**Kick-off: heavy-lift battery hexacopter**

Contractors who look after masts, power lines and mountain sites want to lift tools and instruments without hiring a helicopter. We will sell them an industrial hexacopter drone directly, about 100 a year.

**Flight**
- Payload 50 kg.
- Hover of 70 minutes without payload, on 4.8 kW, and at least 20 minutes with 50 kg.
- Full thrust at least 1.6 times take-off weight.
- Rotors at about 2,900 rpm in loaded hover, to limit noise.

**Handling**
- No more than 60 kg ready to fly, batteries included.
- Packed with its propellers on, it takes at most 1.5 x 1.5 m of van floor, under a shelf at 450 mm.
- Packing, unpacking and battery changes need no tools. One person changes the batteries and lifts no more than 15 kg at a time.
- It must not start unless everything that unfolds is locked.

**Interfaces**
- Customers' instruments bolt on with four M8 screws on 200 x 130 mm, and plug into an XT60 power socket and a USB-C socket.
- Our chargers serve 51.8 V lithium packs.
- The pilot needs a camera that looks ahead and down.

**Environment**
- Outdoor work, including rain from above.
- Landings at 0.5 m/s with full payload, on hard ground, without damage.

**Cost**
- Build cost of 14,000 euros with batteries, and no more than 60,000 euros of tooling in all.

We have a machine shop, a sheet-metal shop and an assembly hall. Our suppliers cover castings, forgings, plastics, composites, extrusions, springs, rubber, plating, circuit boards, harnesses and standard parts.

## Design

## What 50 kg asks of six rotors

I budget 50.6 kg ready to fly, so 100.6 kg loaded. At the brief's limits it is 110 kg, or 180 N per rotor in hover on average; batteries and payload hang 73 mm behind the rotors' middle, so the rear rotors carry about a tenth more. The structure is sized for 340 N at every rotor.

Thrust goes with speed squared and diameter to the fourth power. A 900 mm propeller would need 3,880 rpm where 1,041 mm needs 2,900. I take 1,041 mm on a motor circle of 1,100 mm radius; neighbouring tips clear by 59 mm.

Hover power: 496 N over 5.1 m² of disc needs 3.1 kW ideally, or 4.8 kW at 65% efficiency. It grows with mass to the power 1.5: 13.5 kW at 100.6 kg and 15.4 kW at 110 kg.

| Rotor drive | Needed | Available |
|---|---|---|
| Lasting torque, 110 kg | 8.1 N m if all electrical power reached the shaft, about 7.3 after 10% losses; a tenth more at the rear | 8 N m |
| Peak torque, 4,100 rpm | 14.8 N m | 15 N m |
| Thrust bearing, 6002 | up to 200 N in hover, 340 N at most | about 5.6 kN dynamic |
| Blade bolt, 8 mm steel | 7 kN (165 g at 0.23 m, 4,100 rpm), 70 MPa in double shear | 42CrMo4 |

The camera's pan and tilt come as a bought gimbal.

## Packing 3.2 m of rotors into 1.5 m

| Choice | Option | Outcome |
|---|---|---|
| Body | Round hub of 250 mm radius, arms of 850 mm | Folded square to their roots, the rotors lie 886 mm from the middle, 1.77 m across: too wide |
| | **T: a cross wing and a tail boom** | Roots spread out, arms of 755, 725 and 562 mm |
| Fold | Downward | A 562 mm arm already passes the 450 mm shelf |
| | **Level** | About 375 mm high |
| Batteries | One box | Four packs weigh 23.8 kg: too heavy |
| | **Two boxes** | About 13 kg each |
| Frame plates | Carbon sheet | A little over half the weight, but dearer |
| | **7075 sheet** | Cheaper, and takes dowels and rivets directly |
| Shell | Injection moulding | A mould over 800 mm each way eats the tooling budget |
| | **Formed sheet** | One form |

The front arms cross ahead of the nose. Their hinges are canted 5°, so one arm rises and the other sinks; the tubes pass 21 mm apart. The rear arms fold forward beside the battery boxes, and the side arms backward outside them. The blades fold back along the arms, except on the rear rotors, whose blades point outward and set the packed width.

## Carrying lift from arm to payload

The front arm is the worst: 340 N x 0.755 m = 257 N m at its hinge. The bought carbon tube, 45/42 mm, sees 104 MPa where the knuckle's spigot ends. The hinge screw takes the moment as a couple in two bushes 59 mm apart: 4.4 kN each, 48 MPa on the bronze.

A milled fork passes it to two 2 mm plates, 72 mm apart between centres. At the dowels the moment is 276 N m, so each of two 5 mm dowels per plate takes 1.9 kN, 192 MPa of bearing. Folded channels between the plates close wing and boom into boxes. Brackets on the boom channels hang two 8 mm cradle ribs, which carry batteries and payload.

## An open arm without play

A plain lock pin with 0.1 mm of play, 28 mm from the hinge, would let the front rotor move 2.7 mm. So a spring plunger with a 7° cone wedges the knuckle against a stop dowel. The cant makes lift fold the right front arm with 340 x 0.755 x sin 5° = 22 N m, or 800 N at the lock. The cone turns that into 98 N along the plunger, which friction on cone and guide must hold. If it creeps, a parallel nose takes the load after 0.15 mm.

A magnet in the plunger's tip works a Hall switch in the knuckle. The controller arms only with all six seated. Each pod also folds sideways, behind a hooked latch with a safety pin.

## Energy that one person can lift

70 minutes at 4.8 kW is 5.6 kWh, 90% of four 51.8 V, 30 Ah packs. Each box slides down two tapered keys onto a tray and a blind-mate plug; one hand-drawn plunger holds it. Once the aircraft is disarmed, both plugs are dead with either box out.

## A low belly

Instruments bolt under a 4 mm board with four M8 nuts. Slung loads use four 8 mm eyes in the ribs. The board is only 126 mm above the ground.

Four hollow rubber feet of 300 N/mm take the landing. At 110 kg and 0.5 m/s, shared equally, they sink 5.8 of their 8 mm (13.8 J plus the weight's work). I mean the tubes to stand 1 m/s; their bending at that speed has yet to be worked out. Both hoops fold once three ball-lock pins a side are drawn.

## Making 100 a year

| Pieces | Material | Process | Asks of the shape |
|---|---|---|---|
| Frame plates | 7075 | Laser, reamed | Rounded inside corners |
| Channels, trays | 5052 | Laser, brake | Channel flanges stop short of the end bends |
| Ribs, payload board | 6061 | Laser, jig-drilled | Flat |
| Forks, knuckles, propeller hubs | 7075 | Milled | Radii for the cutter |
| Pod housings, sockets, levers | 6061 | Milled | Open pockets |
| Stator carrier; bell cap; shaft | 6061; 7075; 42CrMo4 | Turned, first two milled, shaft ground | Seats on one axis |
| Plungers, lock bushes | 42CrMo4 | Turned | |
| Controller covers | 6063 | Extruded | One section, fins along it |
| Battery cases, lids; lenses | PC-ABS; PC | Injection moulded | At least 0.5° draft |
| Shell | ASA, 2 mm | Formed, routed | Drafted screw wells |
| Legs and struts; skids | 6061; 7075 | Bent or sawn tube | One bend radius, 40 mm |
| Gear tees; journal blocks | PA12; acetal | Powder printed; milled | |

Bought: motor stators and magnet rings, speed controllers, blades, arm tubes, packs, connectors, flight controller, radio, antennas and gimbal.

## Leads and rain

Two 10 mm² leads and a signal lead run inside each arm, past the hinge screw, and coil behind the pod so that it can fold. Loaded hover draws about 260 A at 100.6 kg and 300 A at 110 kg, half of it through each battery plug, which is rated at 300 A. Two copper busbars sit in the wing's middle. Two separately fused feeds supply the flight controller.

The motor bells are closed on top. Sponge bands close the shell round plugs, rails, ports and whip antenna; a slot at each wing tip stays open. Cups and pods drain.

## Assembly and service

Forks and channels go on the lower plate, then ribs, trays, gear and busbars. The upper plate arrives with most of the avionics. Arms are built complete, hung in their forks and wired through the deck's window. Shell, propellers and boxes follow. With the battery boxes, the shell and the busbars' cover off, an arm comes off by its hinge screw, plunger, lugs and signal lead.

## Check

| Target | Verdict |
|---|---|
| 50 kg payload | Missed with the present rear motors: the peak thrust suffices, but at 110 kg the rear motors' lasting torque has no reserve; bulky loads must be slung. Lest they overheat above people, the rear motors need longer stators and magnet rings; how long has to be worked out, and they cost weight |
| 70 min on 4.8 kW | Missed if the estimate of 58 kg holds: 57 min and 5.9 kW; at the budget of 50.6 kg it comes to just 70 min, with no reserve and on an assumed 65% efficiency, which a hover test must confirm. At 60 kg it is 54 min and 6.2 kW; I see no cheap way to shed 9.4 kg, so I ask the buyer whether that will do |
| 20 min loaded | Missed with the present rear motors, whose lasting torque has no reserve at 110 kg; the batteries last 22 to 25 min by calculation, to be tested with the stronger motors |
| Thrust 1.6 times weight | To be tested; 1.83 calculated at 110 kg and 4,100 rpm on all six, but 1.83 / 1.1 = 1.66 in balance, as the rear rotors reach that speed first |
| 2,900 rpm | To be tested; 3,030 at 110 kg |
| 60 kg | To be weighed, and likely missed: budget 50.6 kg, but the pieces add up to an estimated 58 kg before wiring, which may use up the rest and more (arms 15 m x 0.11 kg/m + boxes 1 m x 0.5 kg/m = 2.2 kg). Plates, forks and pod housings must be lightened; what each can spare has to be worked out |
| 1.5 x 1.5 m, 450 mm | Met: about 1.28 x 1.18 m, 375 mm |
| No tools, 15 kg | Met: plungers, latches and pins work by hand; a box holds 11.9 kg of packs and weighs about 13 kg |
| No start unlocked | Missed in part: the six arm locks are sensed, but not the pod latches or the landing gear's pins. Switches must prove each pod straight, hooked and pinned, and all six gear pins home, before the controller arms; they add leads |
| M8 pattern, sockets, 51.8 V, camera | Met: four M8 on 200 x 130 mm, XT60 and USB-C, packs of 51.8 V, camera tilting from 20° up to straight down |
| Rain | To be tested; shielded from above, not sealed |
| 0.5 m/s landing | To be tested; with the feet sunk 5.8 mm, the braces' sleeves on the legs are only 1.5 mm off the ground. Were two feet to take it all, they would sink 8.8 mm and the sleeves would strike, so the feet need more height and travel |
| Cost | Not costed; metal plates, formed shell and few moulds serve it, but parts and tooling must be priced against 14,000 and 60,000 euros before release |

Weak spots, of which the plates' weight and the deck's corner stay open:
- The metal plates cost weight, and are the first place to save it.
- The payload bay is only 229 x 224 x 126 mm.
- The camera clears the ground by 19 mm, and the screw heads under the trays by 21 mm.
- The deck's corner between front and side fork is highly stressed, hence its 10 mm radius; its peak stress and fatigue life must still be calculated.
- With the arms folded, the gear folds only part of the way.

The model below still lacks the added switches, the stronger rear motors, the taller feet and the lighter parts. I won't release it without all four, nor before the buyer has agreed to the shorter flight time.

design.py (build123d, millimetres) builds the pieces and their assembly, and ends with product, the parts list, where each made piece names the folder of its shop programs. Its other words: bodies: what moves as one, the first standing still; joins: how the copies of a body hold; joints: a tree, each at 0 in the pose drawn; stops: copies that meet at the end of a range; springs: their two ends; cables: drawn only; order: each copy with the way it comes from, and how far; show: about six seconds of the product at work; carries: the load of its use; yearly: how many are made in a year; spec: the ratings, loads, sizes and flows of such a product; drives: what moves each axis; tools: tool points with their payload; balances: it walks, flies, swims or balances; tolerances: datums, sizes and fits that matter, by piece. Part 1 of 5:

FILE: design.py
"""Heavy-lift hexacopter: a T-shaped body, six folding arms, two battery boxes. The nose points to -x."""
import math
from collections import namedtuple
from functools import cache

from build123d import *


# ---- Layout
ROTOR_CIRCLE, PROPELLER = 1100, 1041
ARM_Z, SIDE_RISE = 181, 30  # height of the front and rear tubes; the side tubes lie higher
FRONT_CANT = 5  # one front arm rises and the other sinks as they fold, so that they cross
FOLD = {"Front": 90, "Side": 82, "Rear": 100}  # the rear pods come to lie beside the battery boxes, and the side arms beside them
ARM_LENGTH = {"Front": 755, "Side": 725, "Rear": 562}  # root hinge to rotor
BEARING_OF_ROTOR = {"Front": 150, "Side": 90, "Rear": 30}  # right side, seen from the middle
HEADING = {"Front": 166, "Side": 82, "Rear": 57}  # right side, along the tube
TUBE_D, TUBE_BORE, GLUE_LINE = 45, 42, 0.1
PITCH = {3: 0.5, 4: 0.7, 5: 0.8, 6: 1}
CLEAR = {3: 3.4, 4: 4.5, 5: 5.5, 6: 6.6}
LEAD_IN, PIVOT_PLAY = 0.4, 0.1
PRESS_FIT = 0.03  # so much a bush is over its hole, and a dowel's or the motor shaft's hole under size

# ---- Root hinge
FORK_H, FORK_GAP, FORK_W, FORK_NOSE, ROOT_R = 70, 52, 52, 16, 4
WEB_FRONT, WEB_BACK = -40, -54
FORK_SCREWS = {"Front": (-47, -66), "Side": (-62, -81), "Rear": (-47, -66)}
FORK_SCREW_Y, FORK_TAIL, CANT_STOCK, THREAD_DEPTH = 18, 7, 3, 10
FORK_DOWEL_D, FORK_DOWEL_L = 5, 10  # two in each plate take the arm's bending moment
CANT_ROOM = 2  # the front fork's flanges are thicker by this
FORK_WAY, FORK_WAY_Z = {"Front": 26, "Side": 20, "Rear": 26}, {"Front": 0, "Side": -15, "Rear": 0}  # the cables' hole; the side fork's lies between its upper flange and its lower lug
LINER_OUT = 1  # so far the hole's liner stands out
HINGE_D, BUSH_D, BUSH_FLANGE, BUSH_L = 10, 12, 18, 9
HINGE_THREAD, HINGE_STUD_L, HINGE_WASHER_T, HINGE_SPRING_T = 8, 13, 2, 1.15  # shoulder screw ISO 7379; its disc spring as fitted
LOCK_R, LOCK_ANGLE, LOCK_D, LOCK_EAR, LOCK_TRAVEL = 28, -77, 8, 11, 9
LOCK_TAPER, TAPER_Z, LOCK_RESERVE = 7, (9, 14.5), 2.5  # the plunger's cone locks itself, and can follow up so much further as play and wear ask
LOCK_BUSH_D, LOCK_BUSH_L, LOCK_OFFSET = 11, 8, 0.4  # the bush is so much wider than the cone, and lies so far aside: only one flank bears
NOSE_PLAY = 0.15  # beyond the cone, plunger and bush are parallel: the arm can give so much, and no load drives the plunger further out
LOCK_SENSOR, SENSOR_GAP = (10.9, 38), 3.5  # a Hall switch: it faces the seated plunger's tip from the knuckle's other flange
LOCK_MAGNET, MAGNET_SUNK = (4, 2), 0.2  # bonded into the tip, below the face that rides on the knuckle
PARK_D, PARK_MOUTH = 8.2, 9.4  # the plain hole that holds the folded arm
STOP_ANGLE, STOP_D, STOP_L = 160, 8, 18
KNUCKLE_H, KNUCKLE_GAP, KNUCKLE_R, KNUCKLE_FILLET = 49.9, 34, 36, 9.5
NECK_HALF, NECK_FROM, NECK_TO = 23, 22, 38
SPIGOT_END, SPIGOT_BORE, SPIGOT_STEP, NECK_BORE = 98, 37, 44, 32
TUBE_PIN_D, ROOT_PIN_X = 4, 72
GUIDE_THREAD, GUIDE_HEX, GUIDE_NOSE, GUIDE_L = 12, 16, 8, 28
PLUNGER_OUT, BOX_PLUNGER_OUT, PLUNGER_IN, STEM_D, SPRING_ROOM_D, GUIDE_FLOOR = 18, 14.5, -3, 4, 7, 3
KNOB_D, KNOB_H, KNOB_THREAD, KNOB_TAP = 18, 12, 6, 7.2
LOCK_SPRING = {"wire": 0.7, "outer": 6.6, "active_coils": 10, "free_length": 29, "fitted_length": 22}

# ---- Pod fold and latch
JOINT_X, SOCKET_L, SOCKET_D, SOCKET_LIP, SOCKET_FILLET = -98, 60, 52, 6, 6.5
SOCKET_WAY, TIP_PIN_X, TIP_PIN_L, TIP_LINER_L, POD_LINER_L = 38, -134, 6, 42, 20
LUG_LEAD, DRAG_ANGLE, DRAG_SCREW_L = 1, 45, 8  # the lugs' lead-in; an M5 screw in each presses its nylon tip on the hinge dowel
POD_FOLD, TIP_HINGE_Y, TIP_HINGE_D, LUG_HALF, POD_LUG_HALF, LUG_R, LUG_OUT = 90, 36, 6, 11, 22.5, 6, 8
BOSS_HALF, BOSS_TOP, LATCH_Z, LATCH_X, LATCH_PIN_D = 8, 43, 36, -126, 6
CATCH_X, CATCH_TOP, CATCH_R = -84, 41, 5
HOOK_SLOPE, HOOK_RESERVE, HOOK_R = 7, 2, 2.8  # the hook is a wedge, and can follow up so much further
SAFETY_X, SAFETY_D, SAFETY_ROOM = -110, 5, 6.6  # the pin that keeps the lever down
LEVER_HALF, CHEEK_HALF, LEVER_UNDER, LEVER_TOP, LEVER_TAIL, LEVER_NOSE = 21, 13, 49, 54, -192, -72
REST_X, REST_TOP = -106, 47.5  # the lever lies here while the pod is folded
LEVER_WINDOW, WINDOW_DEPTH, HOOK_DEPTH, LATCH_SWING = (-110, -92), 3, 7, 11
PAD_RIBS, PAD_PITCH, PAD_GROOVE = 7, 7, (3, 1)
LATCH_SPRING_X, SPRING_SEAT_D, SPRING_SEAT_Z = -147, 8.5, (32, 51)
LATCH_SPRING = {"wire": 0.9, "outer": 8, "active_coils": 7, "free_length": 25, "fitted_length": 19}

# ---- Pod
POD_HALF, POD_END, POD_WALL, POD_ROOF, POD_CHAMFER = 27, 55, 2.5, 4, 2
POD_ROOM, POD_ROOM_R, POD_WAY, POD_LUG_L, COVER_THREAD = (-77, 46), 9.5, 44, 24, 7
COVER_FROM, FIN_END, COVER_T, FIN_H, FIN_T, FINS = -85, 24, 2.5, 9, 1.8, (-26, -13, -6.5, 0, 6.5, 13, 26)
COVER_SCREWS = [(x, y) for x in (-81, 50.5) for y in (-19.5, 19.5)]
POD_DRAIN = (41, 0)
CONTROLLER, CONTROLLER_X = (92, 40, 20), -10
LENS_D, LENS_STEP, LENS_TIP_D, LENS_L, LENS_WALL, LENS_SCREW_R, LENS_DRAFT = 48, 13, 32, 25, 2, 19, 2
LIGHT_BOARD_D, LIGHT_SCREW_R, LIGHT_WAY, LIGHT_PAD, BOARD_T = 30, 10.5, 10, 2.1, 1.6

# ---- Motor; heights from the tube's axis
BELL_D, RING_BORE, RING_Z = 120, 116, (40, 73)
MAGNETS, MAGNET_W, AIR_GAP = 42, 6.8, 0.6
STATOR_D, STATOR_Z, SLOTS, YOKE_R, POST_D = 110, (48, 68), 36, (27, 38), 40
CARRIER_D, CARRIER_RIM, CARRIER_HUB_D, CARRIER_TOP, CARRIER_PILOT, CARRIER_FOOT = 118, 3, 76, 77, 38, 25
CARRIER_DECK, CARRIER_COLLAR, CARRIER_BORE = 38, 44, 27
CARRIER_RECESS_D, CARRIER_RECESS = 86, 3  # it drains into the vents
VENTS, VENT_R, VENT_SPOKE = 6, (40, 55), 7
MOTOR_SCREW, PHASE_X, PHASE_WAY = 19, -30, 14
SHAFT_D, SHAFT_HEAD_D, SHAFT_HEAD_H, BEARING_D, BEARING_W, BEARING_GRIP = 15, 20, 3, 32, 9, 0.02  # bearings 6002; the lower seat is N7
SHAFT_TIGHT, SHAFT_FREE = 15.01, 14.98  # in the cap and the upper bearing; in the lower bearing
WAVE_T, SHIM_T, SHAFT_THREAD, SHAFT_BORE = 1, 0.3, 13, (9, 45)  # the bore: diameter and depth
CAP_UNDER, CAP_EDGE, CAP_CROWN, CAP_BOSS_D, CAP_SPIGOT_Z, CAP_RECESS_D = 79, 81, 84, 48, 69, 112
FAN_WAYS, FAN_WAY, FAN_R = 12, 18, 42  # count, width, and where the vanes between them begin
UPPER_BEARING_Z = CAP_UNDER - SHIM_T - BEARING_W

# ---- Propeller
HUB_Z, HUB_W, HUB_LOWER_T, HUB_UPPER_T, HUB_SCREW_X = 93, 30, 8, 6, 17
HUB_POCKET_D, HUB_POCKET = 8, (26, 8.5)  # lighten the pedestal
BLADE_PIVOT, BLADE_ROOT_T, BLADE_WASHER_T, BLADE_STOP_GAP = 48, 12, 1, 0.5
BOLT_D, BOLT_HEAD_D, BOLT_HEAD_H, BOLT_SEAT, BOLT_THREAD, BOLT_KEY, BOLT_NUT_H = 8, 22, 3, 6, 6, 4, 7
BLADE_PITCH = 356
# radius, chord, thickness, lead of the front edge, share of the full twist
BLADE = [(68, 28, 11, 14, 0), (90, 33, 11, 15, 0.2), (115, 54, 11, 18, 0.6), (145, 74, 10, 21, 0.9), (190, 74, 9, 22, 1), (260, 66, 7.5, 21, 1),
         (340, 56, 6, 19, 1), (420, 45, 4.6, 16, 1), (480, 36, 3.6, 14, 1), (508, 30, 3, 12, 1), (PROPELLER / 2, 18, 2, 6, 1)]

# ---- Frame
PLATE_T, WEB_T, WEB_FLANGE, WEB_BEND_R = 2, 1.2, 16, 1.2
RIVET_D, RIVET_HOLE, RIVET_LINE, RIVET_END = 4, 4.1, 8, 10
RIVET_SPANS = {"Front web": 14, "Wing web": 4, "Boom web": 16}
FLOOR_Z, DECK_Z = ARM_Z - FORK_H / 2, ARM_Z + FORK_H / 2 + PLATE_T  # upper faces of the two plates
FRONT_WEB, WING_WEB, BOOM_WEB = ((-176, 0), 90), ((-88, 285), -84), ((-175, 96.5), -4.2)  # their flat backs: a point and a heading
# each web ends in two bent tongues, which take the lift in shear: half its height, half the pitch of its two holes, their size, and the metal beyond them
Tongue = namedtuple("Tongue", "half spread hole edge")
BACK_TONGUE, FLANK_TONGUE, TAB = Tongue(17, 10, CLEAR[5], 6.5), Tongue(26, 14, CLEAR[5], 7), Tongue(17, 10, RIVET_HOLE, 8)
BACK_SCREW_Y, FLANK_SCREW_X, TAB_REACH, TONGUE_R = 20, -47, 11, 2
SETBACK = {"front": 10, "wing": 19, "other": 6}  # from a tongue's bend to the flanges
HANGER, HANGER_SCREW, HANGER_RIVET = (30, 20, 3), 12, (8, 11.5)  # length, leg and wall of the angle that hangs a cradle rib on a boom web
TAIL_PLATE = [(592, 62), (618, 107), (700, 107)]
DECK_RELIEF_R = 10  # the deck's inside corner between the front and the side fork, where the lift of both compresses it
WEB_WINDOW, CABLE_WINDOW, CABLE_WINDOW_AT, ACCESS_D = 36, 42, 52, 9
WEB_WINDOWS = {"Front web": (46, 112, 178, -178, -112, -46), "Wing web": (56, 128), "Boom web": range(190, 700, 72)}  # from either end; none opens on the busbars
STANDOFF_D, SHELL_POST_H, RAIL_POST_H = 10, 34, 116
STANDOFFS = [(690, 40), (-64, 47)]  # the front pair props the deck between the boom webs, where the lift compresses it
TAIL_POST = (594, 0)
BUS_WINDOW, LEAD_WINDOW, WINDOW_R = (-129, 0, 78, 89), (66, 0, 64, 76), 10
DECK_WINDOWS = [BUS_WINDOW, LEAD_WINDOW, (192, 0, 84, 56), (400, 0, 60, 44), (474, 0, 50, 44), (548, 0, 50, 44)]
FLOOR_WINDOWS = [(128, 0, 90, 80), (275, 0, 86, 64), (420, 0, 84, 52), (548, 0, 50, 44)]
WING_HOLE, WING_HOLES = 52, [(-130, 152), (-135, 225)]  # the outer one only in the lower plate

# ---- Battery boxes and cradle
BOX_X, BOX_Y, BOX_Z = 73, 176, 26
BOX_L, BOX_R, BOX_PLAY = 228, 6, 0.5  # where the case passes the lower plate
BOX_W = 112
CASE_H, LID_H, BOX_DRAFT, LID_DRAFT = 292, 22, 0.5, 1
BOX_WALL, LID_WALL = 2.2, 2.4  # the lid carries the handle
PACK = (102, 102, 284)  # fourteen upright pouch cells of 7 x 98 x 258, under their tabs, fuse and protection board
PACK_ROOM, PACK_GAP = 3, 2  # the socket is relieved so far over the packs; the gap under and between them
PAD, PAD_T = (80, 25), {"Thin pack pad": 3, "Thick pack pad": 5, "End pack pad": 10}  # sponge, squeezed by about 30%
END_PAD_FREE = 14  # the end pad is drawn as squeezed, the others as free
PAD_Y, PAD_EDGE, PAD_Z = 34, 15, {"low": 30, "keyway": 48, "middle": 70, "high": 210, "end": 245}  # the pads bear near the case's corners, where it is stiff
GASKET_T, GASKET_GAP, DRAIN_D, CASE_DRAIN_X = 2, 1.4, 3, 70  # the lid bars keep the gasket's gap
CUP_D, CUP_BORE, CUP_FLANGE, CUP_L, CUP_FLOOR = 11, 8.4, 14, 5.5, 1.2  # closes the plunger's hole in each end of the case
KEY_Y, KEY_W, KEY_DEPTH, KEY_TOP, BOX_LOCK = 168, 10, 6, 122, (150, 124)
KEY_L, KEY_PLAY, KEY_POINT, KEY_SCREWS, COUNTERSINK = 102, 0.3, (2, 6), (6, 88), 6.8
RAMP = (7, 14)  # depth and height of the bevel that pushes the plunger aside
LID_BAR, LID_SCREW_Y, CASE_SCREW_Y, LID_FLOOR, SCREW_WELL = (8, 98, 12), 42, 26, 3, 6.6
NOSE_W, NOSE_H, NOSE_REACH, NOSE_SLOPE, NOSE_CORNER = 50, 28, 96, (14, 6), 6
LID_SHOULDER = (60, 82)  # beside the nose: half their length at the skirt, and their reach
HANDLE_Y, STRAP, HANDLE_BASE, BASE_X = 0, (17, 4), (28, 26, 10), 87
HANDLE_LIFT, LEG_X, TOE, HANDLE_SCREW, LEG_WELL = 22, 78, (4, 2.5), (8, 7), (12, 21)  # drawn up, the strap leaves 28 x 156 for the hand
LID_VENT, LID_VENT_D, LID_VENT_HOLE = (-80, 42), 16, 8  # its place, its cap and its hole
LID_PAD = (86, 24, 34, 1)  # length, width, middle, height
OUTLET_W, OUTLET_Y, OUTLET_H, OUTLET_SCREW = 42, (36, 92), 16, (10, 68)  # the box's socket
CONTACT, CONTACT_D, SPIGOT, PLUG_BODY, PLUG_R, PLUG_FLARE = (10, 84), 10, (36, 16, 22), (46, 26), 7, (3.5, 5)
PARTITION, SIGNAL_PITCH = (2, 19), (6.2, 5)  # thickness and height of the wall between the plug's poles
PLUG_EAR, PLUG_EAR_R, PLUG_FLANGE_T, GROMMET_D, GROMMET_LIP, SLEEVE_D = 32, 9, 8, 11, 1.5, 7  # its two ears lie in line with the contacts
SEAT, SEAT_SCREW_Y, PLUG_LEADS_Z = (8, 47, 18), (59, 69), 274  # the bar under each ear
RIB_T, RIB_BAND, TRAY_BAND, RIB_SCREW_Y, TRAY_SCREWS = 8, 14, 12, 111.5, (132, 206)
CHORD_Z, RIB_FOOT, RIB_FOOT_R = 42, 12, 3  # the ribs' lower edge; width and root of the feet below it that the trays hang on
SLING, SLING_D, SLING_R = (93, 40), 8, 12  # four eyes for the shackles of a slung load
TRAY_T, TRAY_LIP, TRAY_BEND_R, TRAY_FROM = 2, 22, 2, 112
PAYLOAD_T, PAYLOAD_W, PAYLOAD_SCREW_Y, PAYLOAD_POINTS, PAYLOAD_BAY, KEY_WAY = 4, 164, 66, (200, 130), 212, 5
PRESS_NUT_HOLE = 10.5  # M8

# ---- Landing gear
GEAR_D, GEAR_WALL, GEAR_BEND_R = 20, 2.5, 40
SKID_Y, SKID_Z, FRONT_LEG_X, REAR_CORNER_X = 380, 22, -167, 352
GEAR_AXIS_Z, GEAR_AXIS_ANGLE, GEAR_AXIS_L, JOURNAL_L, GEAR_FOLD = 120, 18.4, 866, 50, 90
COUPLER_X, COUPLER_D, COUPLER_L = (-94, 260), 22, 16
COUPLER_SPIGOT, COUPLER_BORE, COUPLER_PIN = 24, 7, 20
FOOT_X, FOOT_L, FOOT_W, FOOT_HOLLOW = (-115, 323), 24, (25, 20), 6
BRACE_X, BRACE_PIN, STRUT_PIN, STRUT_SWING = 297, (130, 120), (246, 37), (-3, 45)  # below 0 the strut is free to follow the flexing hoop
TEE_D, TEE_L, BRACE_TEE_L, TEE_REACH, TEE_SEAT, TEE_PLAY, TEE_DOWEL_L = 27.4, 44, 28, 46, 15, 0.4, 22
TEE_PIN_Z, TEE_PIN_L, EYE_PIN_Z = 30, 26, -28  # the struts pull, so their bonded ends are pinned as well
BRACE_BUSH_D, BRACE_TEE_D = 24, 29.4  # the brace meets the leg in a rubber bush, so that neither bends the other
EYE_T, EYE_D, EYE_SHOULDER, EYE_COLLAR, EYE_SPIGOT, SIDE_PLAY = 8, 8, 14, 4, 20, 0.2
BRACKET_T, BRACKET_Y, EAR_T, EAR_BACK, BRACE_SCREW_Y, BRIDGE_BAND = 6, (-40, 26), 7, 10, (48, 85), 16
BLOCK_L, BLOCK_W, BLOCK_BORE, BLOCK_AT, BLOCK_SCREW = 30, 28, 20.3, 31, 8
BLOCK_FOOT, BLOCK_SLIT, CLAMP_Z = -22, 3, -15.5  # from the journal's axis

# ---- Electrics
BUS, BUS_X, INSULATOR_H, INSULATOR_STUD, INSULATORS = (30, 90, 5), (-140, -108), 18, 12, [(-8, -21), (-8, 21)]  # minus, then plus
BUS_COVER, BUS_COVER_X = (66, 85, 2), -124
TERMINALS = {"Front left": (-7, -37.5, -90), "Side left": (7, -37.5, -90), "Rear left": (7, -26, 0), "Rear right": (7, 26, 0), "Side right": (7, 37.5, 90),
             "Front right": (-7, 37.5, 90), "Fuses": (7, 0, 0)}  # x, y, heading of the lug
MAIN_TERMINALS = {"Box left": (6, -13, 0), "Box right": (6, 13, 0)}
# a screw passes a conical washer (DIN 6796: diameter, thickness), the lug and the bar, into a steel clinch nut (shank, body, height)
Lug = namedtuple("Lug", "screw palm thick barrel end washer nut")
LUG, MAIN_LUG = Lug(5, 10, 1.2, 8.8, 21, (11, 1.2), (6.4, 8.7, 2)), Lug(6, 15, 2.5, 14, 30, (14, 1.5), (8.7, 11, 4))  # for 10 and 50 mm2
FUSE_X, FUSE_BLOCK = 115, (24, 56, 22)
POWER_BOARD, POWER_BOARD_X, POWER_SPACER_H = (120, 84), 192, 6
POWER_HOLES = [(x, y) for x in (-55, 55) for y in (-37, 37)]
POWER_PLUGS = {"feed A": (-52, 16), "feed B": (-52, -16), "5 V A": (52, 24), "12 V radio": (52, 5), "12 V gimbal": (52, -5), "5 V B": (52, -24)}
PILOT_X, PILOT_TRAY, DAMPER_H, PILOT = -42, (84, 70, 2), 16, (62, 44, 26)
DAMPERS = [(x, y) for x in (-36, 36) for y in (-29, 29)]
RADIO_X, RADIO = 298, (80, 52, 22)
PAYLOAD_PLUG_X, PAYLOAD_DATA_X, PANEL_SOCKET, PANEL_SCREW = 10, 50, (16, 36, 16), 13

# ---- Fittings on the body
GNSS_X, GNSS_D, GNSS_H = 648, 60, 15
HEADING_ANTENNA = (-135, -225)  # under the shell
WHIP, WHIP_TOP, WHIP_HOLE = (368, -100), 302, 11.5
WHIP_D, WHIP_SEAL_Z = 6, (256, 274)  # where it passes the shell
PORT, PORT_SIZE, PORT_TOP = (-86, 151), (22, 30), 282
BUTTON, BUTTON_GUARD = (12, 2), (18, 14, 4)  # diameter and height; the collar round it: outside, inside and height
RAIL_X, RAIL_Y, RAIL, RAIL_SCREW, RAIL_THREAD = 60, 50, (120, 14, 12), 54, 7
CANOPY_SCREW = (-99, 51)
CAMERA_X, CAMERA_Z, CAMERA_R, GIMBAL_X, GIMBAL = -172, 54, 35, -189, (70, 56, 30)
GIMBAL_SCREWS, GIMBAL_WAY, GIMBAL_WAY_D = [(x, y) for x in (-197, -162) for y in (-20, 20)], (-160, 0), 12
UNIT_R = 3
UNIT_SCREWS = {"radio": (25, 0), "port": (0, 9), "gnss": (14, 0), "fuses": (0, 22)}  # each stands for a pair

# ---- Shell
SHELL_T, RIM_Z, FORM_Z, BLEND_R = 2, 192, 182, 7
# y; front rim x; front shoulder x, z; foot of the cheek x, z; top of the cheek z; rear shoulder x, z
WING = [(0, -249, -198, 265, -180, 270, 278, -54, 282), (80, -245, -202, 264, -184, 268, 280, -52, 282), (155, -240, -208, 264, -180, 267, 280, -54, 280),
        (235, -248, -215, 262, -158, 266, 277, -62, 271), (295, -257, -221, 259, -122, 265, 267, -66, 262), (350, -264, -226, 255, -124, 263, 261, -68, 257),
        (412, -263, -228, 245, -130, 257, 256, -68, 253), (450, -260, -228, 236, -132, 251, 250, -68, 247)]
# x; half width at the rim; height of the hip; half width and height of the canopy
BODY = [(-226, 62, 200, 34, 206), (-196, 84, 236, 58, 264), (-150, 100, 250, 78, 298), (-95, 110, 254, 90, 320), (0, 115, 254, 98, 340), (120, 116, 254, 100, 346),
        (192, 117, 255, 100, 342), (256, 146, 258, 102, 332), (355, 147, 259, 96, 305), (460, 143, 256, 74, 271), (520, 141, 250, 60, 258), (612, 138, 228, 46, 236),
        (650, 136, 217, 42, 225)]
SKIRT_FLARE = [(-226, 0), (370, 0), (440, 36), (650, 36)]  # x; how far the form spreads below the rear arms' cut-out, so that the router meets it on a slope
# the router's line, from the nose round the right side to the tail
TRIM = [(-290, 150), (-237, 178), (-232, 240), (-243, 345), (-236, 411), (-84, 411), (-80, 346), (-20, 330), (-20, 170), (360, 170), (400, 149), (506, 145), (522, 78), (612, 46)]
TRIM_R, WELL_RIM, WELL_FLOOR, WELL_DRAFT, WELL_HOLE, SLEEVE_FLANGE = 9.5, 4, 8, (30, 11), 8, 1.5
LATCH_SLOT = (-206, 399, 54, 16)  # x, y, length, width
TIP_LIP, LIP_SLOPE, LIP_R = (411, 245), 50, 6  # y and z of the wing tip's turned-down edge
SEAL_T, SEAL_GAP, SEAL_BAND = 4, 2.8, (2, 9)  # a foam band round all that passes the shell: free, squeezed, and its reach outside and inside

Arm = namedtuple("Arm", "n name kind side turn spin length pod root hinge")


def sin(degrees):
    return math.sin(math.radians(degrees))


def cos(degrees):
    return math.cos(math.radians(degrees))


def tan(degrees):
    return math.tan(math.radians(degrees))


def polar(r, degrees):
    return r * cos(degrees), r * sin(degrees)


def both(points):
    """Each point on the left side, then on the right."""
    return [(x, side * y) for side in (-1, 1) for x, y in points]


def round_both(points):
    """A closed outline from its right half."""
    return [*points, *((p[0], -p[1], *p[2:]) for p in reversed(points))]


def at(frame, x=0, y=0, z=0):
    return list((frame * Pos(x, y, z)).position)


def way(frame, x=0, y=0, z=0):
    return list((Vector(at(frame, x, y, z)) - frame.position).normalized())


def lay_arm(n, kind, side):
    """turn: the sense in which the arm folds; spin: that of its rotor; both +1 anticlockwise from above."""
    height = ARM_Z + SIDE_RISE * (kind == "Side")
    pod = Pos(*polar(ROTOR_CIRCLE, side * BEARING_OF_ROTOR[kind]), height) * Rot(0, 0, side * HEADING[kind])
    root = pod * Pos(-ARM_LENGTH[kind], 0, 0)
    return Arm(n, f"{kind} {SIDE[side]}".lower(), kind, side, -side if kind == "Side" else side, 1 if n % 2 == 0 else -1, ARM_LENGTH[kind], pod, root,
               root * Rot(FRONT_CANT * (kind == "Front"), 0, 0))


SIDE = {-1: "left", 1: "right"}
ARMS = [lay_arm(n, *row) for n, row in enumerate([("Front", -1), ("Side", -1), ("Rear", -1), ("Rear", 1), ("Side", 1), ("Front", 1)], 1)]
RIGHT = {arm.kind: arm for arm in ARMS if arm.side > 0}
LOCK = polar(LOCK_R, LOCK_ANGLE)
HUB_GAP = BLADE_ROOT_T + 2 * BLADE_WASHER_T
HUB_TOP = HUB_Z + HUB_LOWER_T + HUB_GAP + HUB_UPPER_T
BLADE_Z = HUB_Z + HUB_LOWER_T + HUB_GAP / 2
BLADE_FOLD = 2 * math.degrees(math.atan(1 + BLADE_STOP_GAP / (HUB_W / 2)))
BOLT_SHOULDER = HUB_UPPER_T + HUB_GAP + BOLT_SEAT - 0.3
UNDER_Z = FLOOR_Z - PLATE_T
RIB_X = (BOX_X - BOX_L / 2 - BOX_PLAY - RIB_T, BOX_X + BOX_L / 2 + BOX_PLAY)  # forward faces
STRUT_X = [x + RIB_T + SIDE_PLAY + EYE_T / 2 for x in RIB_X]
STRUT_L = math.hypot(SKID_Y - STRUT_PIN[0], STRUT_PIN[1] - SKID_Z)
BRACE_L = math.hypot(SKID_Y - BRACE_PIN[0], BRACE_PIN[1] - SKID_Z)
EYE_SEAT = EYE_SHOULDER + EYE_COLLAR
MOTOR_SCREWS = [(x * MOTOR_SCREW, y * MOTOR_SCREW) for x in (-1, 1) for y in (-1, 1)]
LENS_SCREWS, LIGHT_SCREWS = [(-LENS_SCREW_R, 0), (LENS_SCREW_R, 0)], [(0, -LIGHT_SCREW_R), (0, LIGHT_SCREW_R)]
MIN = (Align.CENTER, Align.CENTER, Align.MIN)
CUT = Mode.SUBTRACT


def stop_at(kind):
    """The stop dowel: the knuckle's flank meets it when the arm is open, its neck when it is folded."""
    return polar((NECK_HALF + STOP_D / 2) / sin(STOP_ANGLE - FOLD[kind]), STOP_ANGLE)


def flange_gap(kind):
    return FORK_GAP - 2 * CANT_ROOM * (kind == "Front")


def fork_screws(kind):
    return [(x, y) for x in FORK_SCREWS[kind] for y in (-FORK_SCREW_Y, FORK_SCREW_Y)]


def fork_dowels(kind):
    return [(x, 0) for x in FORK_SCREWS[kind]]


def tongue_seats(kind):
    """Where a web's tongue is screwed to a fork of either side: on the front fork's back, on the others' flank."""
    if kind == "Front":
        return [Plane(Rot(-FRONT_CANT, 0, 0) * Pos(WEB_BACK, side * BACK_SCREW_Y, k * BACK_TONGUE.spread) * Rot(0, -90, 0)) for side in (-1, 1) for k in (-1, 1)]
    return [Plane((FLANK_SCREW_X, side * FORK_W / 2, k * FLANK_TONGUE.spread - SIDE_RISE * (kind == "Side")), z_dir=(0, side, 0)) for side in (-1, 1) for k in (-1, 1)]


def plan(arm, x, y):
    return tuple(at(arm.root, x, y)[:2])


def gear_frame(side):
    """At the front leg's pin, with X along the axis on which the gear folds."""
    return Pos(FRONT_LEG_X, side * SKID_Y, GEAR_AXIS_Z) * Rot(0, 0, -side * GEAR_AXIS_ANGLE)


def shell_posts():
    """Each post takes the place of a frame screw."""
    front, side = plan(RIGHT["Front"], FORK_SCREWS["Front"][0], FORK_SCREW_Y), plan(RIGHT["Side"], FORK_SCREWS["Side"][1], -FORK_SCREW_Y)
    return both([front, side])


def wells():
    """Screw wells in the shell, each with the height that it stands on and its draft."""
    return [*((*p, DECK_Z + SHELL_POST_H, WELL_DRAFT[0]) for p in shell_posts()), *((*p, DECK_Z + FORK_H, WELL_DRAFT[1]) for p in both([CANOPY_SCREW])), (*TAIL_POST, DECK_Z, WELL_DRAFT[1])]


# ---------------------------------------------------------------- features that many pieces share


def outline(points):
    """A face through (x, y) corners; a third number rounds that corner."""
    face = Face(Wire.make_polygon([p[:2] for p in points]))
    for r in sorted({p[2] for p in points if len(p) == 3}):
        face = face.fillet_2d(r, [v for v in face.vertices() if any(math.dist((v.X, v.Y), p[:2]) < 1e-6 for p in points if p[2:] == (r,))])
    return face if face.normal_at().Z > 0 else -face


def hull(circles):
    """The outline round circles (x, y, r), listed anticlockwise."""
    turns = [math.degrees(math.atan2(b[1] - a[1], b[0] - a[0]) - math.acos((a[2] - b[2]) / math.dist(a[:2], b[:2]))) for a, b in zip(circles, circles[1:] + circles[:1])]
    edges = []
    for k, (x, y, r) in enumerate(circles):
        start, end, (nx, ny, nr) = turns[k - 1], turns[k], circles[(k + 1) % len(circles)]
        on = [Vector(x, y) + Vector(polar(r, t)) for t in (start, start + (end - start) % 360 / 2, end)]
        edges += [Edge.make_three_point_arc(*on)] if r else []
        edges.append(Edge.make_line(on[2], Vector(nx, ny) + Vector(polar(nr, end))))
    return Face(Wire(edges))


def turned(profile):
    """A body of revolution about Z through (radius, z) corners."""
    with BuildPart(mode=Mode.PRIVATE) as part:
        revolve(Plane.XZ * outline(profile), Axis.Z)
    return part.part


def ring(outer, inner, height, z=0):
    return turned([(inner / 2, z), (outer / 2, z), (outer / 2, z + height), (inner / 2, z + height)])


def bore(d, depth, lead_in=0):
    """A hole's room, from z = 0 down."""
    mouth = [(d / 2 + lead_in, 0), (d / 2, -lead_in)] if lead_in else [(d / 2, 0)]
    return turned([(0, 0), *mouth, (d / 2, -depth), (0, -depth)])


def tapped(d, depth):
    """A blind tapped hole's room: the drill goes three pitches deeper than the thread."""
    core, bottom = (d - PITCH[d]) / 2, depth + 3 * PITCH[d]
    return turned([(0, 0), (d / 2, 0), (d / 2, -depth), (core, -depth), (core, -bottom), (0, -bottom - 0.6 * core)])


def drill(room, plane, points=((0, 0),)):
    """Takes a hole's room out of the piece at each point of a plane."""
    add([plane * Pos(x, y) * room for x, y in points], mode=CUT)


def prism(face, start, end, plane=Plane.XY, mode=Mode.ADD):
    extrude(plane.offset(start) * face, end - start, dir=plane.z_dir, mode=mode)


def rectangle(x0, x1, y0, y1, r=0):
    return outline([(x, y, r) if r else (x, y) for x, y in ((x0, y0), (x1, y0), (x1, y1), (x0, y1))])


def top(z):
    return Plane.XY.offset(z)


def under(z):
    return Plane((0, 0, z), x_dir=(1, 0, 0), z_dir=(0, 0, -1))


# ---------------------------------------------------------------- root hinge


def fork(kind):
    """An H in side view: lugs ahead for the knuckle, flanges behind for the frame plates."""
    rise, cant = SIDE_RISE * (kind == "Side"), FRONT_CANT * (kind == "Front")
    back, half, gap, side, r = min(FORK_SCREWS[kind]) - FORK_TAIL, FORK_H / 2, FORK_GAP / 2, FORK_W / 2, ROOT_R
    stock, room = CANT_STOCK * bool(cant), flange_gap(kind) / 2
    nose, wide = LOCK[0] + LOCK_EAR + 2, -LOCK[1] + LOCK_EAR + 2
    lower = [(back, -half - rise - stock), (WEB_FRONT, -half - rise - stock)] + [(WEB_FRONT, -half, r) if rise else (WEB_FRONT, -half)] * bool(rise or cant)
    upper = [(WEB_BACK, half), (WEB_BACK, half - rise)] if rise else [(WEB_FRONT, half), (WEB_FRONT, half + stock)] * bool(cant)
    side_view = [*(lower if rise or cant else lower[:1]), (nose, -half), (nose, -gap), (WEB_FRONT, -gap, r), (WEB_FRONT, gap, r), (nose, gap), (nose, half), *upper,
                 (back, half - rise + stock), (back, room - rise), (WEB_BACK, room - rise, r), (WEB_BACK, -room - rise, r), (back, -room - rise)]
    shoulder = WEB_FRONT + r
    with BuildPart() as part:
        prism(outline(side_view), -wide, wide, Plane.XZ)
        with BuildPart(mode=Mode.INTERSECT):
            prism(rectangle(back, shoulder, -side, side), -FORK_H, FORK_H)
            prism(hull([(shoulder, side, 0), (shoulder, -side, 0), (0, 0, FORK_NOSE)]), 0, FORK_H)
            prism(hull([(shoulder, side, 0), (shoulder, -side, 0), (*LOCK, LOCK_EAR), (LOCK[0], -LOCK[1], LOCK_EAR)]), -FORK_H, 0)
        for face in (top(half - rise), under(-half - rise)):
            seat = Plane(Rot(-cant, 0, 0) * face.location)
            if cant:
                prism(rectangle(back - 1, WEB_FRONT, -wide, wide), 0, 2 * stock, seat, CUT)
            drill(tapped(5, THREAD_DEPTH), seat, [p for p in fork_screws(kind) if p[0] > WEB_BACK])
            drill(bore(5, 18), seat, [p for p in fork_screws(kind) if p[0] < WEB_BACK])
            for point in fork_dowels(kind):
                drill(bore(FORK_DOWEL_D - PRESS_FIT, FORK_DOWEL_L + 1 if point[0] > WEB_BACK else 18, LEAD_IN), seat, [point])
        drill(bore(BUSH_D, FORK_H), top(half))
        drill(bore(STOP_D - PRESS_FIT, half, LEAD_IN), top(half), both([stop_at(kind)]))
        drill(bore(GUIDE_THREAD, half), under(-half), both([LOCK]))
        drill(bore(FORK_WAY[kind], -back), Plane.YZ, [(0, FORK_WAY_Z[kind])])
        for seat in tongue_seats(kind):
            drill(bore(5, WEB_FRONT - WEB_BACK + r) if cant else tapped(5, THREAD_DEPTH), seat)
    return part.part


@cache
def make_front_fork():
    return fork("Front")


@cache
def make_side_fork():
    return fork("Side")


@cache
def make_rear_fork():
    return fork("Rear")


def lock_points(kind):
    """Where the plunger finds the knuckle when the arm is open, and when it is folded."""
    return polar(LOCK_R, LOCK_ANGLE + math.degrees(LOCK_OFFSET / LOCK_R)), polar(LOCK_R, LOCK_ANGLE - FOLD[kind])


def knuckle(kind):
    """Folds toward +Y; turned over, it serves the other hand. Between the bush and the plain hole the plunger rides on the flange."""
    flank = [tuple(Vector(polar(r, STOP_ANGLE)) + Vector(polar(STOP_D / 2, STOP_ANGLE + 90)))[:2] for r in (15, KNUCKLE_R + 9)]
    lock, park = lock_points(kind)
    with BuildPart() as part:
        with BuildSketch(mode=Mode.PRIVATE) as head:
            add(hull([(0, 0, KNUCKLE_R), (NECK_TO, -NECK_HALF, 0), (NECK_TO, KNUCKLE_R, 0)]))
            add(outline([(NECK_TO + 1, NECK_HALF), (-5, NECK_HALF, 12), (*flank[0], KNUCKLE_FILLET), flank[1], (-KNUCKLE_R, 40), (NECK_TO + 1, 40)]), mode=CUT)
        prism(head.face(), -KNUCKLE_H / 2, KNUCKLE_H / 2)
        prism(outline([(-50, -KNUCKLE_GAP / 2), (NECK_FROM, -KNUCKLE_GAP / 2, ROOT_R), (NECK_FROM, KNUCKLE_GAP / 2, ROOT_R), (-50, KNUCKLE_GAP / 2)]), -50, 50, Plane.XZ, CUT)
        r = TUBE_BORE / 2 - GLUE_LINE
        add(Plane.YZ * turned([(0, NECK_TO), (r, NECK_TO), (r, SPIGOT_END - LEAD_IN), (r - LEAD_IN, SPIGOT_END), (0, SPIGOT_END)]))
        drill(bore(SPIGOT_BORE, SPIGOT_END - SPIGOT_STEP), Plane.YZ.offset(SPIGOT_END))
        drill(bore(NECK_BORE, SPIGOT_END), Plane.YZ.offset(SPIGOT_END))
        for face, hand in ((top(KNUCKLE_H / 2), 1), (under(-KNUCKLE_H / 2), -1)):
            for d, mouth, (x, y) in ((HINGE_D, LEAD_IN, (0, 0)), (LOCK_BUSH_D, LEAD_IN, lock), (PARK_D, (PARK_MOUTH - PARK_D) / 2, park)):
                drill(bore(d, KNUCKLE_H / 2, mouth), face, [(x, hand * y)])
        drill(bore(TUBE_PIN_D - PRESS_FIT, KNUCKLE_H), top(KNUCKLE_H / 2), [(ROOT_PIN_X, 0)])
    return part.part


@cache
def make_front_knuckle():
    return knuckle("Front")


@cache
def make_side_knuckle():
    return knuckle("Side")


@cache
def make_rear_knuckle():
    return knuckle("Rear")


def pin_profile(d, grip, groove_d, clip_t):
    """A headed pin with a groove for an E-clip; its head bears on z = 0."""
    r, groove, end = d / 2 - 0.02, grip + 0.1, grip + 3.5
    return [(0, 2.5), (0.8 * d - LEAD_IN, 2.5), (0.8 * d, 2.5 - LEAD_IN), (0.8 * d, 0), (r, 0), (r, -groove), (groove_d / 2, -groove), (groove_d / 2, -groove - clip_t - 0.1),
            (r, -groove - clip_t - 0.1), (r, 0.6 - end), (r - 0.6, -end), (0, -end)]


GEAR_PIN = (EYE_D, EYE_T + SIDE_PLAY + EAR_T, 6, 0.7)  # diameter, grip, and the groove and thickness of its DIN 6799 clip


@cache
def make_gear_pin():
    with BuildPart() as part:
        add(turned(pin_profile(*GEAR_PIN)))
    return part.part


def stud(d, pitch, tip, shoulder, relief):
    """A thread from its chamfered tip to the relief at its shoulder."""
    root, way_in = round(d / 2 - 0.68 * pitch, 2), math.copysign(1, shoulder - tip)
    return [(root, tip), (d / 2, tip + way_in * (d / 2 - root)), (d / 2, shoulder - way_in * relief), (root, shoulder - way_in * relief), (root, shoulder)]


GUIDE_STUD = stud(GUIDE_THREAD, 1, GUIDE_NOSE, 0, 2)
GUIDE_TAIL = [(GUIDE_THREAD / 2 - LEAD_IN, -GUIDE_L), (GUIDE_THREAD / 2, LEAD_IN - GUIDE_L), (GUIDE_THREAD / 2, -GUIDE_NOSE)]
GUIDE_BORES = [(LOCK_D, PLUNGER_IN - LOCK_TRAVEL), (SPRING_ROOM_D, GUIDE_FLOOR - GUIDE_L), (STEM_D + 0.2, -GUIDE_L)]  # diameter, and where it ends


@cache
def make_plunger_guide():
    """Screws in by M12 x 1; the step in its bore ends the plunger's stroke."""
    with BuildPart() as part:
        with BuildSketch():
            RegularPolygon(GUIDE_HEX / 2, 6, major_radius=False)
        extrude(amount=-GUIDE_NOSE)
        add(turned([(0, GUIDE_NOSE), *GUIDE_STUD, (0, 0)]))
        add(turned([(0, -GUIDE_L), *GUIDE_TAIL, (0, -GUIDE_NOSE)]))
        for d, z in GUIDE_BORES:
            drill(bore(d, GUIDE_NOSE - z, LEAD_IN * (d == LOCK_D)), top(GUIDE_NOSE))
    return part.part


def plunger_profile(nose, knob):
    """nose: the corners of its tip; knob: the height of the knob's face."""
    end = knob - KNOB_THREAD
    return [(0, nose[0][1]), *nose, (BOLT_R, PLUNGER_IN), (STEM_D / 2, PLUNGER_IN), (STEM_D / 2, end + 0.5), (STEM_D / 2 - 0.5, end), (0, end)]


def cone_r(z):
    return BOLT_R - (z - TAPER_Z[0]) * tan(LOCK_TAPER)


BOLT_R, KNOB_Z, BOX_KNOB_Z, LOCK_BUSH_Z = LOCK_D / 2 - 0.02, -GUIDE_L - LOCK_RESERVE, -GUIDE_L, (FORK_H - KNUCKLE_H) / 2
NOSE_R = cone_r(TAPER_Z[1])
PLUNGER = plunger_profile([(NOSE_R - 0.5, PLUNGER_OUT), (NOSE_R, PLUNGER_OUT - 0.5), (NOSE_R, TAPER_Z[1]), (BOLT_R, TAPER_Z[0])], KNOB_Z)
MAGNET_SEAT = (LOCK_MAGNET[0] + 2 * GLUE_LINE, LOCK_MAGNET[1] + MAGNET_SUNK)  # diameter and depth
BOX_PLUNGER = plunger_profile([(BOLT_R - 1.5, BOX_PLUNGER_OUT), (BOLT_R, BOX_PLUNGER_OUT - 2)], BOX_KNOB_Z)
LOCK_BUSH_R = (LOCK_BUSH_D + PRESS_FIT) / 2
LOCK_BUSH_OUTSIDE = [(LOCK_BUSH_R, 0), (LOCK_BUSH_R, LOCK_BUSH_L - LEAD_IN), (LOCK_BUSH_R - LEAD_IN, LOCK_BUSH_L)]
LOCK_BUSH_INSIDE = [*((NOSE_R + NOSE_PLAY + LOCK_OFFSET, z) for z in (LOCK_BUSH_L, TAPER_Z[1] - NOSE_PLAY / tan(LOCK_TAPER) - LOCK_BUSH_Z)), (cone_r(LOCK_BUSH_Z) + LOCK_OFFSET, 0)]
KNOB = [(0, 0), (6, 0), (6, -4), (KNOB_D / 2, -7), (KNOB_D / 2, 1 - KNOB_H), (KNOB_D / 2 - 1, -KNOB_H), (0, -KNOB_H)]


@cache
def make_plunger():
    """Its cone wedges the knuckle against the stop dowel and the hinge pin, so that the open arm has no play; its parallel nose holds the arm if the cone should creep."""
    with BuildPart() as part:
        add(turned(PLUNGER))
        drill(bore(*MAGNET_SEAT), top(PLUNGER_OUT))
    return part.part


@cache
def make_lock_bush():
    with BuildPart() as part:
        add(turned(LOCK_BUSH_OUTSIDE + LOCK_BUSH_INSIDE))
    return part.part


@cache
def make_box_plunger():
    with BuildPart() as part:
        add(turned(BOX_PLUNGER))
    return part.part


@cache
def make_plunger_knob():
    with BuildPart() as part:
        add(turned(KNOB))
        drill(tapped(STEM_D, KNOB_TAP), Plane.XY)
    return part.part


def coil(spring):
    with BuildPart() as part:
        add(ring(spring["outer"], spring["outer"] - 2 * spring["wire"], spring["fitted_length"]))
    return part.part


@cache
def make_plunger_spring():
    return coil(LOCK_SPRING)


@cache
def make_latch_spring():
    return coil(LATCH_SPRING)


@cache
def arm_tube(kind):
    """Carbon tube, bought cut and drilled; its origin is the root hinge."""
    end = ARM_LENGTH[kind] + JOINT_X - SOCKET_LIP
    with BuildPart() as part:
        add(Plane.YZ * ring(TUBE_D, TUBE_BORE, end - NECK_TO, NECK_TO))
        drill(bore(TUBE_PIN_D, 2 * TUBE_D), Plane(Rot(FRONT_CANT * (kind == "Front"), 0, 0) * top(TUBE_D).location), [(ROOT_PIN_X, 0)])
        drill(bore(TUBE_PIN_D, 2 * TUBE_D), Plane.XZ.offset(TUBE_D), [(ARM_LENGTH[kind] + TIP_PIN_X, 0)])
    return part.part

# ---------------------------------------------------------------- pod fold; X runs outward, the origin is on the rotor's axis


@cache
def make_tip_socket():
    """A sleeve with a bar on top for the latch and a lug at its side; the lug's face stops the pod when it is folded."""
    back, wide, reach, flat = JOINT_X - SOCKET_L, TIP_HINGE_Y + LUG_OUT, TIP_HINGE_Y - POD_HALF, SOCKET_D / 2 + 1.5
    with BuildPart() as part:
        with BuildSketch(mode=Mode.PRIVATE) as section:
            Circle(SOCKET_D / 2)
            add([rectangle(-BOSS_HALF, BOSS_HALF, 0, REST_TOP), rectangle(0, wide, -LUG_HALF, LUG_HALF)])
            fillet([v for v in section.vertices() if abs(math.hypot(v.X, v.Y) - SOCKET_D / 2) < 0.01 and min(abs(v.X), abs(v.Y)) > 1], SOCKET_FILLET)
        prism(section.face(), back, JOINT_X, Plane.YZ)
        prism(rectangle(back, REST_X, -BOSS_HALF, BOSS_HALF), BOSS_TOP, REST_TOP, mode=CUT)
        prism(outline([(back, flat), (JOINT_X - 30, flat, 10), (JOINT_X - 8, wide), (back, wide)]), -TUBE_D, TUBE_D, mode=CUT)
        prism(outline([(JOINT_X, wide), (JOINT_X + reach, wide), (JOINT_X + reach, TIP_HINGE_Y - LUG_R, LUG_R), (JOINT_X, TIP_HINGE_Y - LUG_R)]), -LUG_HALF, LUG_HALF)
        mouth = Plane((back, 0, 0), z_dir=(-1, 0, 0))
        drill(bore(TUBE_D + 2 * GLUE_LINE, SOCKET_L - SOCKET_LIP, LEAD_IN), mouth)
        drill(bore(SOCKET_WAY, SOCKET_L, LEAD_IN), Plane.YZ.offset(JOINT_X))
        flank = Plane.XZ.offset(SOCKET_D)
        drill(bore(LATCH_PIN_D - PRESS_FIT, 2 * SOCKET_D), flank, [(LATCH_X, LATCH_Z)])
        drill(bore(SAFETY_D + PIVOT_PLAY, 2 * SOCKET_D), flank, [(SAFETY_X, LATCH_Z)])
        drill(bore(TUBE_PIN_D - PRESS_FIT, 2 * SOCKET_D), flank, [(TIP_PIN_X, 0)])
        drill(bore(TIP_HINGE_D - PRESS_FIT, 2 * LUG_HALF), top(LUG_HALF), [(JOINT_X, TIP_HINGE_Y)])
        drill(bore(SPRING_SEAT_D, BOSS_TOP - SPRING_SEAT_Z[0]), top(BOSS_TOP), [(LATCH_SPRING_X, 0)])
    return part.part


PAD_GROOVES = [LEVER_TAIL + PAD_PITCH * (k + 0.8) for k in range(PAD_RIBS)]


@cache
def make_latch_lever():
    """A thumb pad behind its pivot, two hooks ahead. Their ramps let the pod snap in, and their sloping faces draw it against the socket."""
    low, roof, tip = LATCH_Z - 7, CATCH_TOP + HOOK_RESERVE, CATCH_TOP - HOOK_DEPTH
    hook = [CATCH_X - CATCH_R + CATCH_R / cos(HOOK_SLOPE) - (z - CATCH_TOP + CATCH_R) * tan(HOOK_SLOPE) for z in (roof, tip)]
    cheek = [(LATCH_X - 24, LEVER_TOP - 3), (LATCH_X - 24, LEVER_UNDER), (LATCH_X - 19, LEVER_UNDER, 3), (LATCH_X - 7, low, 6), (SAFETY_X + 6, low, 6), (SAFETY_X + 9, roof, HOOK_R),
             (hook[0], roof, HOOK_R), (hook[1], tip), (hook[1] + 2, tip), (LEVER_NOSE, roof + 2), (LEVER_NOSE, LEVER_TOP - 3)]
    with BuildPart() as part:
        prism(outline([(LEVER_TAIL, -LEVER_HALF, 3), (LEVER_NOSE, -LEVER_HALF, 6), (LEVER_NOSE, LEVER_HALF, 6), (LEVER_TAIL, LEVER_HALF, 3)]), LEVER_UNDER, LEVER_TOP)
        for side in (-1, 1):
            prism(outline(cheek), *sorted((side * (BOSS_HALF + SIDE_PLAY), side * CHEEK_HALF)), Plane.XZ)
        prism(rectangle(*LEVER_WINDOW, -LEVER_HALF + 5, LEVER_HALF - 5, 4.5), LEVER_TOP - WINDOW_DEPTH, LEVER_TOP, mode=CUT)
        for x in PAD_GROOVES:
            prism(rectangle(x - PAD_GROOVE[0] / 2, x + PAD_GROOVE[0] / 2, -LEVER_HALF, LEVER_HALF), LEVER_TOP - PAD_GROOVE[1], LEVER_TOP, mode=CUT)
        drill(bore(LATCH_PIN_D + PIVOT_PLAY, 2 * LEVER_HALF), Plane.XZ.offset(LEVER_HALF), [(LATCH_X, LATCH_Z)])
        drill(bore(SAFETY_ROOM, 2 * LEVER_HALF), Plane.XZ.offset(LEVER_HALF), [(SAFETY_X, LATCH_Z)])
        drill(bore(SPRING_SEAT_D, SPRING_SEAT_Z[1] - LEVER_UNDER), under(LEVER_UNDER), [(LATCH_SPRING_X, 0)])
    return part.part


LUG_GAP = LUG_HALF + PIVOT_PLAY
DRAG_SCREWS = [Pos(JOINT_X, TIP_HINGE_Y, side * (LUG_GAP + POD_LUG_HALF) / 2) * Rot(0, 0, DRAG_ANGLE) * Rot(0, 90, 0) * Pos(0, 0, TIP_HINGE_D / 2 + DRAG_SCREW_L) for side in (-1, 1)]


@cache
def make_pod_housing():
    """Carries the motor on top, the speed controller inside and the light at its end. The latch hooks behind the block on its roof."""
    h, wide, near, tip = POD_HALF, TIP_HINGE_Y + LUG_OUT, TIP_HINGE_Y - LUG_R, JOINT_X - LUG_OUT
    lug = [(JOINT_X - LUG_OUT, wide, LUG_R), (JOINT_X + LUG_OUT, wide, LUG_R), (JOINT_X + POD_LUG_L, h, POD_ROOM_R), (JOINT_X + POD_LUG_L + 8, h), (JOINT_X + POD_LUG_L + 8, h - 1), (JOINT_X, h - 1),
           (JOINT_X, near), (JOINT_X - LUG_OUT, near, LUG_R)]
    with BuildPart() as part:
        prism(rectangle(JOINT_X, POD_END, -h, h), -h, h)
        chamfer(part.edges().filter_by(Axis.X).group_by(Axis.Z)[-1], POD_CHAMFER)
        prism(outline([(JOINT_X, h), (CATCH_X, h), (CATCH_X, CATCH_TOP, CATCH_R), (JOINT_X, CATCH_TOP)]), -CHEEK_HALF, CHEEK_HALF, Plane.XZ)
        for side in (-1, 1):
            prism(outline(lug), *sorted((side * LUG_GAP, side * POD_LUG_HALF)))
        prism(outline(round_both([(tip, LUG_GAP + LUG_LEAD), (tip + LUG_LEAD, LUG_GAP)])), -wide, -near, Plane.XZ, CUT)
        prism(rectangle(*POD_ROOM, POD_WALL - h, h - POD_WALL, POD_ROOM_R), -h, h - POD_ROOF, mode=CUT)
        drill(bore(POD_WAY, POD_ROOM[0] + POD_ROOM_R - JOINT_X, LEAD_IN), Plane((JOINT_X, 0, 0), z_dir=(-1, 0, 0)))
        drill(bore(CARRIER_PILOT, h, LEAD_IN), top(h))
        drill(bore(CLEAR[5], h), top(h), MOTOR_SCREWS)
        drill(bore(PHASE_WAY, h), top(h), [(PHASE_X, 0)])
        drill(tapped(3, COVER_THREAD), under(-h), COVER_SCREWS)
        end = Plane.YZ.offset(POD_END)
        drill(bore(3, 16), end, LENS_SCREWS + LIGHT_SCREWS)
        drill(bore(LIGHT_WAY, 16), end)
        drill(bore(TIP_HINGE_D + PIVOT_PLAY, 2 * h), top(h), [(JOINT_X, TIP_HINGE_Y)])
        for screw_top in DRAG_SCREWS:
            drill(bore(5, DRAG_SCREW_L + TIP_HINGE_D), Plane(screw_top).offset(TIP_HINGE_D / 2))
    return part.part


COVER_SECTION = [(POD_HALF, 0), (-POD_HALF, 0), (-POD_HALF, -COVER_T - FIN_H),
                 *[p for a, b in zip(FINS, FINS[1:]) for p in ((a + FIN_T / 2, -COVER_T - FIN_H), (a + FIN_T / 2, -COVER_T), (b - FIN_T / 2, -COVER_T), (b - FIN_T / 2, -COVER_T - FIN_H))],
                 (POD_HALF, -COVER_T - FIN_H)]


@cache
def make_finned_cover():
    with BuildPart() as part:
        prism(outline(COVER_SECTION), COVER_FROM, POD_END, Plane.YZ)
        prism(rectangle(FIN_END, POD_END, -POD_HALF, POD_HALF), -COVER_T - FIN_H, -COVER_T, mode=CUT)
        drill(bore(CLEAR[3], COVER_T), Plane.XY, [*COVER_SCREWS, POD_DRAIN])
    return part.part


def lens_body(inset):
    """The lens's two steps, or with an inset the room in them."""
    lean, big, small = math.tan(math.radians(LENS_DRAFT)), LENS_D / 2 - inset, LENS_TIP_D / 2 - inset
    return turned([(0, 0), (big, 0), (big - lean * LENS_STEP, LENS_STEP - inset, 2.6 - inset), (small, LENS_STEP - inset, 0.5 + inset / 2),
                   (small - lean * (LENS_L - LENS_STEP), LENS_L - inset, 5 - inset), (0, LENS_L - inset)])


@cache
def make_lens():
    with BuildPart() as part:
        add(lens_body(0))
        with BuildPart(mode=CUT):
            add(lens_body(LENS_WALL))
            for side in (-1, 1):
                boss = hull([(side * LENS_SCREW_R, 0, 3), (side * (LENS_D / 2 + 3), 0, 3.01)])
                extrude(boss, LENS_STEP, dir=(0, 0, 1), taper=-1, mode=CUT)
        drill(turned([(0, 0), (1.75, 0), (1.6, LENS_STEP), (0, LENS_STEP)]), Plane.XY, LENS_SCREWS)
    return part.part


@cache
def make_light_board():
    with BuildPart() as part:
        Cylinder(LIGHT_BOARD_D / 2, BOARD_T, align=MIN)
        drill(bore(3.2, BOARD_T), top(BOARD_T), LIGHT_SCREWS)
    return part.part


# ---------------------------------------------------------------- motor and propeller

CARRIER_OUTSIDE = [(CARRIER_PILOT / 2 - 0.02 - LEAD_IN, CARRIER_FOOT), (CARRIER_PILOT / 2 - 0.02, CARRIER_FOOT + LEAD_IN), (CARRIER_PILOT / 2 - 0.02, POD_HALF), (CARRIER_HUB_D / 2, POD_HALF),
                   (CARRIER_D / 2, CARRIER_DECK - CARRIER_RIM), (CARRIER_D / 2, CARRIER_DECK), (CARRIER_COLLAR / 2, CARRIER_DECK), (CARRIER_COLLAR / 2, STATOR_Z[0]),
                   (POST_D / 2 - 0.02, STATOR_Z[0]), (POST_D / 2 - 0.02, CARRIER_TOP - 0.8), (POST_D / 2 - 0.8, CARRIER_TOP)]
LOWER_SEAT_R = (BEARING_D - BEARING_GRIP) / 2  # the upper bearing floats on its spring
CARRIER_INSIDE = [(BEARING_D / 2 + LEAD_IN, CARRIER_TOP), (BEARING_D / 2, CARRIER_TOP - LEAD_IN), (BEARING_D / 2, UPPER_BEARING_Z - WAVE_T), (CARRIER_BORE / 2, UPPER_BEARING_Z - WAVE_T),
                  (CARRIER_BORE / 2, CARRIER_FOOT + BEARING_W), (LOWER_SEAT_R, CARRIER_FOOT + BEARING_W), (LOWER_SEAT_R, CARRIER_FOOT + LEAD_IN), (LOWER_SEAT_R + LEAD_IN, CARRIER_FOOT)]


@cache
def make_stator_carrier():
    """The motor's foot: both bearing seats, the stator's post, and windows for cooling air."""
    with BuildPart() as part:
        add(turned(CARRIER_OUTSIDE + CARRIER_INSIDE))
        with BuildSketch(mode=Mode.PRIVATE) as vents:
            Circle(VENT_R[1])
            Circle(VENT_R[0], mode=CUT)
            with PolarLocations(sum(VENT_R) / 2, VENTS):
                Rectangle(VENT_R[1] / 2, VENT_SPOKE, mode=CUT)
            fillet(vents.vertices(), 5.5)
        for vent in vents.faces():
            prism(vent, POD_HALF, CARRIER_DECK, mode=CUT)
        add(ring(CARRIER_RECESS_D, CARRIER_COLLAR, CARRIER_RECESS, CARRIER_DECK - CARRIER_RECESS), mode=CUT)
        drill(bore(5, CARRIER_DECK), top(CARRIER_DECK), MOTOR_SCREWS)
        drill(bore(PHASE_WAY, CARRIER_DECK), top(CARRIER_DECK), [(PHASE_X, 0)])
    return part.part


CAP_OUTSIDE = [(RING_BORE / 2 - 0.03 - LEAD_IN, CAP_SPIGOT_Z), (RING_BORE / 2 - 0.03, CAP_SPIGOT_Z + LEAD_IN), (RING_BORE / 2 - 0.03, RING_Z[1]), (BELL_D / 2, RING_Z[1]),
               (BELL_D / 2, CAP_EDGE - 1), (BELL_D / 2 - 1, CAP_EDGE), (CAP_BOSS_D / 2, CAP_CROWN), (CAP_BOSS_D / 2, HUB_Z - LEAD_IN), (CAP_BOSS_D / 2 - LEAD_IN, HUB_Z)]
CAP_SEAT_R = (SHAFT_D - PRESS_FIT) / 2
CAP_INSIDE = [(CAP_SEAT_R + 0.6, HUB_Z), (CAP_SEAT_R, HUB_Z - 0.6), (CAP_SEAT_R, CAP_UNDER), (FAN_R, CAP_UNDER), (FAN_R, RING_Z[1]), (CAP_RECESS_D / 2, RING_Z[1]),
              (CAP_RECESS_D / 2, CAP_SPIGOT_Z)]
HUB_SCREWS = [(-HUB_SCREW_X, 0), (HUB_SCREW_X, 0)]
BLADE_PIVOTS = [(BLADE_PIVOT, 0), (-BLADE_PIVOT, 0)]
